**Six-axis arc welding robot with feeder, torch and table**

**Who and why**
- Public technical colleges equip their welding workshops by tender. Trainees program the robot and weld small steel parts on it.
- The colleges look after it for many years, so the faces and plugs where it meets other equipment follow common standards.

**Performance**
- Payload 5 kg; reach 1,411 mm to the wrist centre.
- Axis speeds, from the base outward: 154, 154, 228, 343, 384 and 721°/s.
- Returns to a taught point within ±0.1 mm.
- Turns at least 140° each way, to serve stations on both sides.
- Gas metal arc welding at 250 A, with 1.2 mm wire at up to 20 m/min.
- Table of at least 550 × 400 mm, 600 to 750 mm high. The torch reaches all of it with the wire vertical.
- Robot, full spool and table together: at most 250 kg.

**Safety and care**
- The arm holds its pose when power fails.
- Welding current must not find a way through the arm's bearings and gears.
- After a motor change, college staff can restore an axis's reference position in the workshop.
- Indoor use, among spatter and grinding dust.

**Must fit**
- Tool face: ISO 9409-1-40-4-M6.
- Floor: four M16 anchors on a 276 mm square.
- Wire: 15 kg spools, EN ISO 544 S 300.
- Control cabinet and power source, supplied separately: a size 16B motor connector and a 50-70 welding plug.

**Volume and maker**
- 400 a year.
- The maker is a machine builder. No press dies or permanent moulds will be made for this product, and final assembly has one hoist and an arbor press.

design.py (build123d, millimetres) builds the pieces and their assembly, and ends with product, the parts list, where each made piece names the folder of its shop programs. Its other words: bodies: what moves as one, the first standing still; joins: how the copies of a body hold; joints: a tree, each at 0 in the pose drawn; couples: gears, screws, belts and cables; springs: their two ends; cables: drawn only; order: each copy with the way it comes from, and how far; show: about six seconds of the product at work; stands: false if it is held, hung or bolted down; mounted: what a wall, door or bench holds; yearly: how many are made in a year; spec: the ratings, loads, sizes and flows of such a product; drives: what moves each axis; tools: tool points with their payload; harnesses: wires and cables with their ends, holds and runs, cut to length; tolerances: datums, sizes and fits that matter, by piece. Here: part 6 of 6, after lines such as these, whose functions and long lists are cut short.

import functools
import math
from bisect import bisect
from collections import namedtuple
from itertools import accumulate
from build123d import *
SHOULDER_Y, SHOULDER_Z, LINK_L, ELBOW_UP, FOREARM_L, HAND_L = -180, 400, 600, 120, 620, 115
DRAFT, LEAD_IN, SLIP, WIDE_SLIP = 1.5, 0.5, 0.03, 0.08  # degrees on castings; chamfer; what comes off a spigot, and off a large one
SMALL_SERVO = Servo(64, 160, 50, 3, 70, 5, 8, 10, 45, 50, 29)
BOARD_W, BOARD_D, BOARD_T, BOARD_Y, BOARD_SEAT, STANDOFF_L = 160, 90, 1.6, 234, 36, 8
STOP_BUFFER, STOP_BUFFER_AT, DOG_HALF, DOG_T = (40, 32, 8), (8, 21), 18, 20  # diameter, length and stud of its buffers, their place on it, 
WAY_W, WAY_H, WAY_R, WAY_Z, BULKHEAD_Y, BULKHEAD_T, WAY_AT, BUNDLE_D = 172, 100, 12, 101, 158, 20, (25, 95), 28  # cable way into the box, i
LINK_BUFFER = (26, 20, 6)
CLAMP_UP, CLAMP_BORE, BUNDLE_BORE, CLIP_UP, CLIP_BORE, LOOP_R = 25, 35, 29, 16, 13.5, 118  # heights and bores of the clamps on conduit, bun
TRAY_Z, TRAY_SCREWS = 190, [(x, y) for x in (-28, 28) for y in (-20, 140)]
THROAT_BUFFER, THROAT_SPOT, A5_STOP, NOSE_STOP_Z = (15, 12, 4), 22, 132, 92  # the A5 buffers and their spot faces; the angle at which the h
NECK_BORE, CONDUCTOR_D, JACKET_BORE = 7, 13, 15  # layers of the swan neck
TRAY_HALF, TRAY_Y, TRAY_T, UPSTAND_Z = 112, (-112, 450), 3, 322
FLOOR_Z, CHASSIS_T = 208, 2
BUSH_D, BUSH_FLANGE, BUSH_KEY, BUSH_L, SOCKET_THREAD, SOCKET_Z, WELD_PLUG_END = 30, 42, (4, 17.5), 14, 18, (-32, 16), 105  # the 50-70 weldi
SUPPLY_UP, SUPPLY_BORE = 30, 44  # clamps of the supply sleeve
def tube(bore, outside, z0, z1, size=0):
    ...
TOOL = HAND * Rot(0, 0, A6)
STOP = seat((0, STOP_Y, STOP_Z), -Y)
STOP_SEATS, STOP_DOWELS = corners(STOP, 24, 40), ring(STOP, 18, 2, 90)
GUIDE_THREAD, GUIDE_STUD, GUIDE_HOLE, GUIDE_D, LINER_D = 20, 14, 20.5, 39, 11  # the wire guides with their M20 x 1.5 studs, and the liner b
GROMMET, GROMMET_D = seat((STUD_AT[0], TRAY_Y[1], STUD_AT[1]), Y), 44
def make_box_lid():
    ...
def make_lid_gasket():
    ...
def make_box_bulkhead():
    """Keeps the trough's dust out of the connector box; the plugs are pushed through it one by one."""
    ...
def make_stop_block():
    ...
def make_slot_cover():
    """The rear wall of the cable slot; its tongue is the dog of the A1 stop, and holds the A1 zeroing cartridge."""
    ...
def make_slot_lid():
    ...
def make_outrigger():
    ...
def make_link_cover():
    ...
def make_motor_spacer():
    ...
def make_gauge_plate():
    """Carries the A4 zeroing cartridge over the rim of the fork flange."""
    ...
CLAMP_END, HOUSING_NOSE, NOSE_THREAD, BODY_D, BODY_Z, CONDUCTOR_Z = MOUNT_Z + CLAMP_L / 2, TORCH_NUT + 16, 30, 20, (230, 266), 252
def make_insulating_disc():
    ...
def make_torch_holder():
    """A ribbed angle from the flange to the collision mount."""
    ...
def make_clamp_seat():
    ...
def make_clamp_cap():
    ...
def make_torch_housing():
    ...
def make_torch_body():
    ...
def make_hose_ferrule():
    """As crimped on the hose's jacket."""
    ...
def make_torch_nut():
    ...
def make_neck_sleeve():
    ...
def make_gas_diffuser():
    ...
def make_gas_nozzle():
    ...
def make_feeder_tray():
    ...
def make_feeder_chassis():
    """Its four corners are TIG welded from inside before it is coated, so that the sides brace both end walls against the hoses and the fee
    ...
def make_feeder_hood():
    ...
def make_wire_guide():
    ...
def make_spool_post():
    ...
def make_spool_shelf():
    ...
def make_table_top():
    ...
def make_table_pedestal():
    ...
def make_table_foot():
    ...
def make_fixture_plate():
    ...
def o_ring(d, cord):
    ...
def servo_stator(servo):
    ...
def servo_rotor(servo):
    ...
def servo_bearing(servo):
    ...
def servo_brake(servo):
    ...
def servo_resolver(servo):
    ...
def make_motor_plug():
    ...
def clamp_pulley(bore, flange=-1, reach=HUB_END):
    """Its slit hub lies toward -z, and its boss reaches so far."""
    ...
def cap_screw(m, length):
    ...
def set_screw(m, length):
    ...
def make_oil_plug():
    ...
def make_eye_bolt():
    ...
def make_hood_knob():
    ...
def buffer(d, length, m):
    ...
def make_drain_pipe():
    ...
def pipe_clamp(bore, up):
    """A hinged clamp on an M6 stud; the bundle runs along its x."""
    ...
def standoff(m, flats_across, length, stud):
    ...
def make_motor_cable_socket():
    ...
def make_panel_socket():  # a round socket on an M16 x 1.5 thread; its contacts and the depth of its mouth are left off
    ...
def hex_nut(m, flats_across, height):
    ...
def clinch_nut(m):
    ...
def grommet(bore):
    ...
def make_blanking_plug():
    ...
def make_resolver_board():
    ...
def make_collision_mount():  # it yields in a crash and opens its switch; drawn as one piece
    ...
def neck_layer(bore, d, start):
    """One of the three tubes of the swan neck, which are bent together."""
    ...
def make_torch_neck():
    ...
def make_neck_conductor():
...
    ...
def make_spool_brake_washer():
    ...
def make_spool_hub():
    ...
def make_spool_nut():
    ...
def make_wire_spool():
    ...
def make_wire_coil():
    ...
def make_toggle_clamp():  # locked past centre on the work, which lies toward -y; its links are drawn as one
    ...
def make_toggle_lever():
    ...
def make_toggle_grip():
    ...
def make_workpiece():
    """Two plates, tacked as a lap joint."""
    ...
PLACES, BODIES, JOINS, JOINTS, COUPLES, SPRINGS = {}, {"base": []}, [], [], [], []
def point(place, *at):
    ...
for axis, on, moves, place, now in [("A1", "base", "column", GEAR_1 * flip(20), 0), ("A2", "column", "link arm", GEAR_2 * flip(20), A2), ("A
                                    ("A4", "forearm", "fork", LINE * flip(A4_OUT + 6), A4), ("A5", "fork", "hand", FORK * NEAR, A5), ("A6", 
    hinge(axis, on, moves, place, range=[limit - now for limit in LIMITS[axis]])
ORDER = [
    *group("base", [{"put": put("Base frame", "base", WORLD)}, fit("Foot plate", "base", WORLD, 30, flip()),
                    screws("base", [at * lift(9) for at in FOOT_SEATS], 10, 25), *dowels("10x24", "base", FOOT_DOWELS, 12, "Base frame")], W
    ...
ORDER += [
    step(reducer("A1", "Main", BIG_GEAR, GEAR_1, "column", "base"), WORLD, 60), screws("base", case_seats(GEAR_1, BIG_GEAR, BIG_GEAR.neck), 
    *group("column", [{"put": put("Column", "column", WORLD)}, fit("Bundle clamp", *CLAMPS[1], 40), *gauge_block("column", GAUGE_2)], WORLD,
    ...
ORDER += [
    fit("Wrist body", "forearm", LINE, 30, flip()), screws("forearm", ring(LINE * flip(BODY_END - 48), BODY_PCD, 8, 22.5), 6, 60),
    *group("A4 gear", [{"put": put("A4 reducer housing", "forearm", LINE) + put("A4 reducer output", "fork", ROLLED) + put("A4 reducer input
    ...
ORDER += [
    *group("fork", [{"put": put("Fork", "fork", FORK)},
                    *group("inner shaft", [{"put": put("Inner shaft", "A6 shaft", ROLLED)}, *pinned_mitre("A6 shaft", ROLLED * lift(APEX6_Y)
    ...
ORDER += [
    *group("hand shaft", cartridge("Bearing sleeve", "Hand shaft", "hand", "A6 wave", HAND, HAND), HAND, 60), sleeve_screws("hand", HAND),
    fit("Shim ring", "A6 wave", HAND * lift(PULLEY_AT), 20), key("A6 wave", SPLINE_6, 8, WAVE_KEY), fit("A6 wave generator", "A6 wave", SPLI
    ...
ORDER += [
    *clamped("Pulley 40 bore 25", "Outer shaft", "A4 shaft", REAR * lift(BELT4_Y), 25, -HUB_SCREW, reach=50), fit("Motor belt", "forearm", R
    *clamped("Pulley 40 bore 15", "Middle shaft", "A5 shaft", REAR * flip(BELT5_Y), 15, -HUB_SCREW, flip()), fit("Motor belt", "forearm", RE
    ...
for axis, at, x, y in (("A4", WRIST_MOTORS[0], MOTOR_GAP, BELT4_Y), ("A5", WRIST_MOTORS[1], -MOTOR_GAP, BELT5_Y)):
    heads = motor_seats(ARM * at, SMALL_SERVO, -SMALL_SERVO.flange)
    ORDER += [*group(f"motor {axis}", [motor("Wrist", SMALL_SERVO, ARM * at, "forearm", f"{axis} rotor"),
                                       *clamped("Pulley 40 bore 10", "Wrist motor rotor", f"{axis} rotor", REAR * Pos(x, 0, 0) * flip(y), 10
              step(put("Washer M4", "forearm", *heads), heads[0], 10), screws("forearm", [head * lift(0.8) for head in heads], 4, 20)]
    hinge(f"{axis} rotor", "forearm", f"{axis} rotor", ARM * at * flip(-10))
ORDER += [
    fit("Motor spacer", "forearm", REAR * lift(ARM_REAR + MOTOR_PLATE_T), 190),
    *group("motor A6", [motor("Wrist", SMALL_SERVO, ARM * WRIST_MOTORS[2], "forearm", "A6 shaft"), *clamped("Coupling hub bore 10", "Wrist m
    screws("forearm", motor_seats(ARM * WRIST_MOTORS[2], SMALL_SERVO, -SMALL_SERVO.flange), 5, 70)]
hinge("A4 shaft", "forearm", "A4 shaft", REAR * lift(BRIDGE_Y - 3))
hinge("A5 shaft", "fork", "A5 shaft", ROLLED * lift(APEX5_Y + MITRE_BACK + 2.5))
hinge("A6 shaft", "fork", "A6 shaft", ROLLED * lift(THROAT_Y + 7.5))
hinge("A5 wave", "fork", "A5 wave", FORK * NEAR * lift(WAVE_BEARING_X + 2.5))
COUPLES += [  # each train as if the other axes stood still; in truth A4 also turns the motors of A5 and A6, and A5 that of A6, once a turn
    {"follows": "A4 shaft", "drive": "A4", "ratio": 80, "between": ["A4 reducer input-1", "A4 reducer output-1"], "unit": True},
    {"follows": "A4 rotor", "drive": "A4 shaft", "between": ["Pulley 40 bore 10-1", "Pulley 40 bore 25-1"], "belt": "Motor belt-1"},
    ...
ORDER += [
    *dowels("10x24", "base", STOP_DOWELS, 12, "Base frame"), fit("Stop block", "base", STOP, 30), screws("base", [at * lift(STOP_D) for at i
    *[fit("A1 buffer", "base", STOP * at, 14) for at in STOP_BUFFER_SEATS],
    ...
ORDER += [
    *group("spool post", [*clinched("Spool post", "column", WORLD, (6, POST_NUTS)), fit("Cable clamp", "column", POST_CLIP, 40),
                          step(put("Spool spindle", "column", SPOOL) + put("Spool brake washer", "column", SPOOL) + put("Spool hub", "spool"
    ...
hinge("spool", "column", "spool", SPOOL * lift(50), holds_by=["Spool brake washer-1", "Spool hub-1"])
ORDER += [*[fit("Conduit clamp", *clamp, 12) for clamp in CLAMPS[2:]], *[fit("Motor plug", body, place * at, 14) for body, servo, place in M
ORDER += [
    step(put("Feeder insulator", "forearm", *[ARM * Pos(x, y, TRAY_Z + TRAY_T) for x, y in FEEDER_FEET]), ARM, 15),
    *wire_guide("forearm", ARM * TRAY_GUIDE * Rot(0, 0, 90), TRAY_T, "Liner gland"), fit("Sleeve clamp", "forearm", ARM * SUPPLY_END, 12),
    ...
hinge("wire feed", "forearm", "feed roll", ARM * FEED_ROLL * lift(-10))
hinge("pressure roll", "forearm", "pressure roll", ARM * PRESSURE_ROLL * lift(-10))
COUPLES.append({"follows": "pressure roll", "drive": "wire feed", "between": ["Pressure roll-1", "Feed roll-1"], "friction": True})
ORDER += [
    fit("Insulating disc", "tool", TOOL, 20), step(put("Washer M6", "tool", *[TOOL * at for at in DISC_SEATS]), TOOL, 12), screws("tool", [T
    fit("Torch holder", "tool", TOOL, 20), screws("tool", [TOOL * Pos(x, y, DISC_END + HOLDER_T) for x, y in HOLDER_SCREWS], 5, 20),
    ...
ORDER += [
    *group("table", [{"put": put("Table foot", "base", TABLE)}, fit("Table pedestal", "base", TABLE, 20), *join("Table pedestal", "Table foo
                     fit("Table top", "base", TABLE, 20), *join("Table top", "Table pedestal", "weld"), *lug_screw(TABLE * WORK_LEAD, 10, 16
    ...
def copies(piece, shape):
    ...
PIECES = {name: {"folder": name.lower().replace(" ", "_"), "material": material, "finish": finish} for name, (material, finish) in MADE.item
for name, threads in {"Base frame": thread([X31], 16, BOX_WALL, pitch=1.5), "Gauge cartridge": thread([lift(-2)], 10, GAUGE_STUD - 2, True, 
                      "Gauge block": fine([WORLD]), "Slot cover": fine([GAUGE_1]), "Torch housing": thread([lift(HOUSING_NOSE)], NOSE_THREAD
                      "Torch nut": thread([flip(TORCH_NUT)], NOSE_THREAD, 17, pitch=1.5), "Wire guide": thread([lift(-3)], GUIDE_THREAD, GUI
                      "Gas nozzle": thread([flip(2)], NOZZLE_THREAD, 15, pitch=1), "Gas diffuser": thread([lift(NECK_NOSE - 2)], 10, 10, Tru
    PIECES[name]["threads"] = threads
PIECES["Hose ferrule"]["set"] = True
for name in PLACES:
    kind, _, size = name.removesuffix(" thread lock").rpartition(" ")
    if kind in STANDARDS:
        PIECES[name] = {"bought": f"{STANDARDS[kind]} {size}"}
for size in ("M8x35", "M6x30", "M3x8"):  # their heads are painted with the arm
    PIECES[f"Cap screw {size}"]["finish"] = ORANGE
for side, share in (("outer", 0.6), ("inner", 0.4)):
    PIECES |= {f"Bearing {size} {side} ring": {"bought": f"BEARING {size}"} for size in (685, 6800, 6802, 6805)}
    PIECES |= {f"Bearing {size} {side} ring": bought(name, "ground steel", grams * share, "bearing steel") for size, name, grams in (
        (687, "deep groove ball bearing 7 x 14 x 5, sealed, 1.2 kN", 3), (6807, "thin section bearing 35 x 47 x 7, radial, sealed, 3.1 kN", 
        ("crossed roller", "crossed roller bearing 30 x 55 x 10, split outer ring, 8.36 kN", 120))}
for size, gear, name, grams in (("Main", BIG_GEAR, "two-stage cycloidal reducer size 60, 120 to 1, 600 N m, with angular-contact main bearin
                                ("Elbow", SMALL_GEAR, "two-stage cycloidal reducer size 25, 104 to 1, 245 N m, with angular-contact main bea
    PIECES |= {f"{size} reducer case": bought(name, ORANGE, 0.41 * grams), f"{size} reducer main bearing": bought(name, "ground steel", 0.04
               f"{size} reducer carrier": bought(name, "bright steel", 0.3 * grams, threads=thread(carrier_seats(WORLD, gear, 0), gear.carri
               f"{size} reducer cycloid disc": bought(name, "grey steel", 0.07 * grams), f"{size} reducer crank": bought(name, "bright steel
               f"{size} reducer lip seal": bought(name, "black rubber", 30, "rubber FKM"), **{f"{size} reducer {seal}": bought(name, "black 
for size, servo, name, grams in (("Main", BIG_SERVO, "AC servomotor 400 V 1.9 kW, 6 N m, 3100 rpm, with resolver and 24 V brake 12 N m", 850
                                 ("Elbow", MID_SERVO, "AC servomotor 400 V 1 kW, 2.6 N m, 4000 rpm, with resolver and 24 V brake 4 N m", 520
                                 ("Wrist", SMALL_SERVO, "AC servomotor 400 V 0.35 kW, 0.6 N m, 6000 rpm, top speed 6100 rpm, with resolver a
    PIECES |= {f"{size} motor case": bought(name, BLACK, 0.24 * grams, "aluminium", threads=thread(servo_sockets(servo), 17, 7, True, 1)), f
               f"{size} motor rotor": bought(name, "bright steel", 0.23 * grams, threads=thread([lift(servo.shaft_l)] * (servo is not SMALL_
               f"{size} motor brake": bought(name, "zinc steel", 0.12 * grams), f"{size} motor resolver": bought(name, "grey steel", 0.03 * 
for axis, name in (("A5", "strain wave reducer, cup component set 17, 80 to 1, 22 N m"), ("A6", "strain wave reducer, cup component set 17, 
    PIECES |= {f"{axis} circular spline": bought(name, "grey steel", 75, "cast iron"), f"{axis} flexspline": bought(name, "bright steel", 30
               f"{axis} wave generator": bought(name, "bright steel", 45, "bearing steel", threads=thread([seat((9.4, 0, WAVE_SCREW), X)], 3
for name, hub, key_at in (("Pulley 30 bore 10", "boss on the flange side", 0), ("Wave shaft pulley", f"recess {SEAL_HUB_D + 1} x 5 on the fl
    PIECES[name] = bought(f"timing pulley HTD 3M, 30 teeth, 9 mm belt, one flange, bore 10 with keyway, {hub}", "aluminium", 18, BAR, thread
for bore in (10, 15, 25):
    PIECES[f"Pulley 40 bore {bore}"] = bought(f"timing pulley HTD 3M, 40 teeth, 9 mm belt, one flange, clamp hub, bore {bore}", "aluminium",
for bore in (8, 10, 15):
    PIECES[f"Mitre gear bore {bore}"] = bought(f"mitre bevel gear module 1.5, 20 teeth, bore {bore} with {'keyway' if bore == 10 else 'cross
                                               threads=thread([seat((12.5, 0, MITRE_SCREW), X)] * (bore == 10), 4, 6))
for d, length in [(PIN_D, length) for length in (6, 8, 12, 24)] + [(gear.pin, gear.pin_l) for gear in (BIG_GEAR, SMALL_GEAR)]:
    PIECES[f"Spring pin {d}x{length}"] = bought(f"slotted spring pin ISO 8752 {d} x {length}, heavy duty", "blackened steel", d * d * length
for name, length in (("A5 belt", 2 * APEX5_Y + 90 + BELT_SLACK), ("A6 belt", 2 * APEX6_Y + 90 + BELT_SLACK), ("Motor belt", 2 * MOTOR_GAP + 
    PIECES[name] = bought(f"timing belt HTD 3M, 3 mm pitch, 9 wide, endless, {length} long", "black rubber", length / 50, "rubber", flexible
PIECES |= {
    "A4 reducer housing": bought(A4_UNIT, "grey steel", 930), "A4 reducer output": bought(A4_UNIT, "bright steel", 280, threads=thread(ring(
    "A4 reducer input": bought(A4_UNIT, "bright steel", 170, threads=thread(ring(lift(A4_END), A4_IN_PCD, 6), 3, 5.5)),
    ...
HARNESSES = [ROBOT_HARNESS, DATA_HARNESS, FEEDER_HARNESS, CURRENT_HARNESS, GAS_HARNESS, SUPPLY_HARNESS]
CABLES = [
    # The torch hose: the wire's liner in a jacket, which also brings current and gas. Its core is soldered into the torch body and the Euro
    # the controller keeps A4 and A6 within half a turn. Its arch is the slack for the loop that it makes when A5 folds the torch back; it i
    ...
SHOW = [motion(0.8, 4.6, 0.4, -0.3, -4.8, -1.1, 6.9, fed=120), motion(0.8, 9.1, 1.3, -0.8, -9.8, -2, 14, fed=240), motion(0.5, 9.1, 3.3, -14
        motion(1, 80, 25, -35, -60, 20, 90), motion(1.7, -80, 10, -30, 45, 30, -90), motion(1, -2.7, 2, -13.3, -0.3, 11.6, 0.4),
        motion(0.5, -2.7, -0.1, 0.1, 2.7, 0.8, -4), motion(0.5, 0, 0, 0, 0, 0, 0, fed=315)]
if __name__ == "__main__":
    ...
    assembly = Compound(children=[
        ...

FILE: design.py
        *copies("Wrist motor stator", servo_stator(SMALL_SERVO)),  # Wrist motor stator
        *copies("Wrist motor brake", servo_brake(SMALL_SERVO)),  # Wrist motor brake
        *copies("Wrist motor resolver", servo_resolver(SMALL_SERVO)),  # Wrist motor resolver
        *copies("Wrist motor bearing", servo_bearing(SMALL_SERVO)),  # Wrist motor bearing
        *copies("Wrist motor rotor", servo_rotor(SMALL_SERVO)),  # Wrist motor rotor
        *copies("Pulley 40 bore 10", clamp_pulley(10)),  # Pulley 40 bore 10
        *copies("Motor spacer", make_motor_spacer()),  # Motor spacer
        *copies("Stop block", make_stop_block()),  # Stop block
        *copies("Buffer", buffer(*LINK_BUFFER)),  # Buffer
        *copies("A1 buffer", buffer(*STOP_BUFFER)),  # A1 buffer
        *copies("A5 buffer", buffer(*THROAT_BUFFER)),  # A5 buffer
        *copies("Drain pipe", make_drain_pipe()),  # Drain pipe
        *copies("Oil plug", make_oil_plug()),  # Oil plug
        *copies("Eye bolt", make_eye_bolt()),  # Eye bolt
        *copies("Gauge plate", make_gauge_plate()),  # Gauge plate
        *copies("Link cover", make_link_cover()),  # Link cover
        *copies("Outrigger", make_outrigger()),  # Outrigger
        *copies("Feeder tray", make_feeder_tray()),  # Feeder tray
        *copies("Clinch nut M6", clinch_nut(6)),  # Clinch nut M6
        *copies("Spool post", make_spool_post()),  # Spool post
        *copies("Cable clamp", pipe_clamp(CLIP_BORE, CLIP_UP)),  # Cable clamp
        *copies("Spool spindle", make_spool_spindle()),  # Spool spindle
        *copies("Spool brake washer", make_spool_brake_washer()),  # Spool brake washer
        *copies("Spool hub", make_spool_hub()),  # Spool hub
        *copies("Spool shelf", make_spool_shelf()),  # Spool shelf
        *copies("Wire guide", make_wire_guide()),  # Wire guide
        *copies("Thin nut M20x1.5", hex_nut(GUIDE_THREAD, 30, 10)),  # Thin nut M20x1.5
        *copies("Wire spool", make_wire_spool()),  # Wire spool
        *copies("Wire coil", make_wire_coil()),  # Wire coil
        *copies("Spool nut", make_spool_nut()),  # Spool nut
        *copies("Board standoff", standoff(3, 5.5, STANDOFF_L, 6)),  # Board standoff
        *copies("Resolver board", make_resolver_board()),  # Resolver board
        *copies("Motor cable socket", make_motor_cable_socket()),  # Motor cable socket
        *copies("Panel socket", make_panel_socket()),  # Panel socket
        *copies("Washer M6", tube(6.4, 12, 0, 1.6)),  # Washer M6
        *copies("Conduit clamp", pipe_clamp(CLAMP_BORE, CLAMP_UP)),  # Conduit clamp
        *copies("Motor plug", make_motor_plug()),  # Motor plug
        *copies("Box lid", make_box_lid()),  # Box lid
        *copies("Lid gasket", make_lid_gasket()),  # Lid gasket
        *copies("Box bulkhead", make_box_bulkhead()),  # Box bulkhead
        *copies("Slot lid", make_slot_lid()),  # Slot lid
        *copies("Split grommet", grommet(BUNDLE_D)),  # Split grommet
        *copies("Slot cover", make_slot_cover()),  # Slot cover
        *copies("Feeder insulator", standoff(6, 19, FLOOR_Z - TRAY_Z - TRAY_T, 8)),  # Feeder insulator
        *copies("Grommet", grommet(GROMMET_D - 8)),  # Grommet
        *copies("Sleeve clamp", pipe_clamp(SUPPLY_BORE, SUPPLY_UP)),  # Sleeve clamp
        *copies("Blanking plug", make_blanking_plug()),  # Blanking plug
        *copies("Feeder chassis", make_feeder_chassis()),  # Feeder chassis
        *copies("Clinch nut M4", clinch_nut(4)),  # Clinch nut M4
        *copies("Clinch nut M5", clinch_nut(5)),  # Clinch nut M5
        *copies("Wire drive motor", make_wire_drive()),  # Wire drive motor
        *copies("Feed roll", make_feed_roll()),  # Feed roll
        *copies("Pressure roll", make_feed_roll()),  # Pressure roll
        *copies("Nut M5", hex_nut(5, 8, 4.7)),  # Nut M5
        *copies("Torch socket", make_torch_socket()),  # Torch socket
        *copies("Torch plug", make_torch_plug()),  # Torch plug
        *copies("Kink guard", make_kink_guard()),  # Kink guard
        *copies("Hose end", make_hose_end()),  # Hose end
        *copies("Switch socket", make_panel_socket()),  # Switch socket
        *copies("Switch plug", make_switch_plug()),  # Switch plug
        *copies("Liner gland", make_liner_gland()),  # Liner gland
        *copies("Panel nut", hex_nut(16, 20, 4)),  # Panel nut
        *copies("Current socket", make_current_socket()),  # Current socket
        *copies("Socket front bush", make_socket_front_bush()),  # Socket front bush
        *copies("Socket rear bush", make_socket_rear_bush()),  # Socket rear bush
        *copies("Socket nut", hex_nut(SOCKET_THREAD, 24, 6)),  # Socket nut
        *copies("Current plug", make_current_plug()),  # Current plug
        *copies("Gas valve", make_gas_valve()),  # Gas valve
        *copies("Feeder hood", make_feeder_hood()),  # Feeder hood
        *copies("Hood knob", make_hood_knob()),  # Hood knob
        *copies("Dowel 6x12", tube(0, 6, 0, 12, 0.4)),  # Dowel 6x12
        *copies("Dowel 8x32", tube(0, 8, 0, 32, 0.4)),  # Dowel 8x32
        *copies("Dowel 10x24", tube(0, 10, 0, 24, 0.4)),  # Dowel 10x24
        *copies("Washer M4", tube(4.3, 9, 0, 0.8)),  # Washer M4
        *copies("Insulating disc", make_insulating_disc()),  # Insulating disc
        *copies("Torch holder", make_torch_holder()),  # Torch holder
        *copies("Collision mount", make_collision_mount()),  # Collision mount
        *copies("Clamp seat", make_clamp_seat()),  # Clamp seat
        *copies("Torch body", make_torch_body()),  # Torch body
        *copies("Torch housing", make_torch_housing()),  # Torch housing
        *copies("Torch nut", make_torch_nut()),  # Torch nut
        *copies("Torch neck", make_torch_neck()),  # Torch neck
        *copies("Neck sleeve", make_neck_sleeve()),  # Neck sleeve
        *copies("Neck insulation", neck_layer(CONDUCTOR_D, JACKET_BORE - SLIP, BODY_Z[1] + 1)),  # Neck insulation
        *copies("Neck conductor", make_neck_conductor()),  # Neck conductor
        *copies("O-ring 10.5x1.5", o_ring(10.5, 1.5)),  # O-ring 10.5x1.5
        *copies("Hose ferrule", make_hose_ferrule()),  # Hose ferrule
        *copies("Gas diffuser", make_gas_diffuser()),  # Gas diffuser
        *copies("Nozzle insulator", tube(12.1, 16.5, 0, 4.9, 0.3)),  # Nozzle insulator
        *copies("Contact tip", make_contact_tip()),  # Contact tip
        *copies("Gas nozzle", make_gas_nozzle()),  # Gas nozzle
        *copies("Clamp cap", make_clamp_cap()),  # Clamp cap
        *copies("Table foot", make_table_foot()),  # Table foot
        *copies("Table pedestal", make_table_pedestal()),  # Table pedestal
        *copies("Table top", make_table_top()),  # Table top
        *copies("Washer M10", tube(10.5, 20, 0, 2)),  # Washer M10
        *copies("Fixture plate", make_fixture_plate()),  # Fixture plate
        *copies("Workpiece", make_workpiece()),  # Workpiece
        *copies("Toggle clamp", make_toggle_clamp()),  # Toggle clamp
        *copies("Toggle lever", make_toggle_lever()),  # Toggle lever
        *copies("Toggle grip", make_toggle_grip()),  # Toggle grip
        *copies("Cap screw M3x6 thread lock", cap_screw(3, 6)),  # Cap screw M3x6 thread lock
        *copies("Cap screw M3x8", cap_screw(3, 8)),  # Cap screw M3x8
        *copies("Cap screw M3x10", cap_screw(3, 10)),  # Cap screw M3x10
        *copies("Cap screw M3x12", cap_screw(3, 12)),  # Cap screw M3x12
        *copies("Cap screw M3x12 thread lock", cap_screw(3, 12)),  # Cap screw M3x12 thread lock
        *copies("Cap screw M3x14", cap_screw(3, 14)),  # Cap screw M3x14
        *copies("Cap screw M3x16", cap_screw(3, 16)),  # Cap screw M3x16
        *copies("Cap screw M3x16 thread lock", cap_screw(3, 16)),  # Cap screw M3x16 thread lock
        *copies("Cap screw M3x25", cap_screw(3, 25)),  # Cap screw M3x25
        *copies("Cap screw M4x10 thread lock", cap_screw(4, 10)),  # Cap screw M4x10 thread lock
        *copies("Cap screw M4x12", cap_screw(4, 12)),  # Cap screw M4x12
        *copies("Cap screw M4x16", cap_screw(4, 16)),  # Cap screw M4x16
        *copies("Cap screw M4x20", cap_screw(4, 20)),  # Cap screw M4x20
        *copies("Cap screw M4x30", cap_screw(4, 30)),  # Cap screw M4x30
        *copies("Cap screw M5x8 thread lock", cap_screw(5, 8)),  # Cap screw M5x8 thread lock
        *copies("Cap screw M5x12 thread lock", cap_screw(5, 12)),  # Cap screw M5x12 thread lock
        *copies("Cap screw M5x14", cap_screw(5, 14)),  # Cap screw M5x14
        *copies("Cap screw M5x18", cap_screw(5, 18)),  # Cap screw M5x18
        *copies("Cap screw M5x20", cap_screw(5, 20)),  # Cap screw M5x20
        *copies("Cap screw M5x30", cap_screw(5, 30)),  # Cap screw M5x30
        *copies("Cap screw M5x70", cap_screw(5, 70)),  # Cap screw M5x70
        *copies("Cap screw M5x90 thread lock", cap_screw(5, 90)),  # Cap screw M5x90 thread lock
        *copies("Cap screw M6x10", cap_screw(6, 10)),  # Cap screw M6x10
        *copies("Cap screw M6x10 thread lock", cap_screw(6, 10)),  # Cap screw M6x10 thread lock
        *copies("Cap screw M6x12 thread lock", cap_screw(6, 12)),  # Cap screw M6x12 thread lock
        *copies("Cap screw M6x16", cap_screw(6, 16)),  # Cap screw M6x16
        *copies("Cap screw M6x20", cap_screw(6, 20)),  # Cap screw M6x20
        *copies("Cap screw M6x30", cap_screw(6, 30)),  # Cap screw M6x30
        *copies("Cap screw M6x60", cap_screw(6, 60)),  # Cap screw M6x60
        *copies("Cap screw M8x16 thread lock", cap_screw(8, 16)),  # Cap screw M8x16 thread lock
        *copies("Cap screw M8x20 thread lock", cap_screw(8, 20)),  # Cap screw M8x20 thread lock
        *copies("Cap screw M8x25", cap_screw(8, 25)),  # Cap screw M8x25
        *copies("Cap screw M8x35 thread lock", cap_screw(8, 35)),  # Cap screw M8x35 thread lock
        *copies("Cap screw M8x35", cap_screw(8, 35)),  # Cap screw M8x35
        *copies("Cap screw M8x40", cap_screw(8, 40)),  # Cap screw M8x40
        *copies("Cap screw M8x55", cap_screw(8, 55)),  # Cap screw M8x55
        *copies("Cap screw M10x16", cap_screw(10, 16)),  # Cap screw M10x16
        *copies("Cap screw M10x25 thread lock", cap_screw(10, 25)),  # Cap screw M10x25 thread lock
        *copies("Cap screw M10x40 thread lock", cap_screw(10, 40)),  # Cap screw M10x40 thread lock
        *copies("Set screw M3x4 thread lock", set_screw(3, 4)),  # Set screw M3x4 thread lock
        *copies("Set screw M4x5 thread lock", set_screw(4, 5)),  # Set screw M4x5 thread lock
        *copies("Set screw M5x12", set_screw(5, 12)),  # Set screw M5x12
        *copies("Plastic set screw", set_screw(5, 12)),  # Plastic set screw
    ])

product = {
    "name": "Six-axis arc welding robot arm",
    "yearly": 400,
    "pieces": PIECES, "bodies": BODIES, "joins": JOINS, "joints": JOINTS, "couples": COUPLES, "springs": SPRINGS, "order": ORDER, "harnesses": HARNESSES, "cables": CABLES,
    "drives": [
        {"joint": "A1", "by": ["Main motor stator-1", "Main motor rotor-1"], "rated": 570, "peak": 1400, "speed": 154, "brake": True},
        {"joint": "A2", "by": ["Main motor stator-2", "Main motor rotor-2"], "rated": 570, "peak": 1400, "speed": 154, "brake": True},
        {"joint": "A3", "by": ["Elbow motor stator-1", "Elbow motor rotor-1"], "rated": 215, "peak": 600, "speed": 228, "brake": True},
        {"joint": "A4", "by": ["Wrist motor stator-1", "Wrist motor rotor-1"], "rated": 32, "peak": 74, "speed": 343, "brake": True},
        {"joint": "A5", "by": ["Wrist motor stator-2", "Wrist motor rotor-2"], "rated": 22, "peak": 43, "speed": 384, "brake": True, "with": "A4"},
        {"joint": "A6", "by": ["Wrist motor stator-3", "Wrist motor rotor-3"], "rated": 16, "peak": 34, "speed": 721, "brake": True, "with": "A4"},  # and with A5
        {"joint": "wire feed", "by": ["Wire drive motor-1", "Feed roll-1"], "rated": 1.9, "peak": 4.7, "speed": 1340}],  # 21 m a minute at the rim, for 20 m of wire
    "tools": [{"on": "Tool flange-1", "at": point(TOOL, 0, 0, HAND_L), "payload_kg": 5}],
    "show": SHOW,
    "tolerances": {"together": [["Base frame", "Foot plate"], ["Column", "Slot cover"]],  # both dowels of each pair carry load; those of the stop block are blind, and so are held to their places
                   "Base frame": {"features": [{"at": point(at, 0, 0, -6), "size": "H7", "position": 0.02} for at in STOP_DOWELS]},
                   "Stop block": {"features": [{"at": point(STOP.inverse() * at, 0, 0, 6), "size": "H8", "position": 0.02} for at in STOP_DOWELS]}},
    "stands": False, "mounted": ["Foot plate-1", "Table foot-1"],
    "spec": {"grams": 223000,  # the robot's 127 kg, and by estimate 13 kg of feeder and torch, 23 kg of spool and carrier, and 60 kg of table
             "mates": [["Tool flange-1", "PCD 40"]]},
}
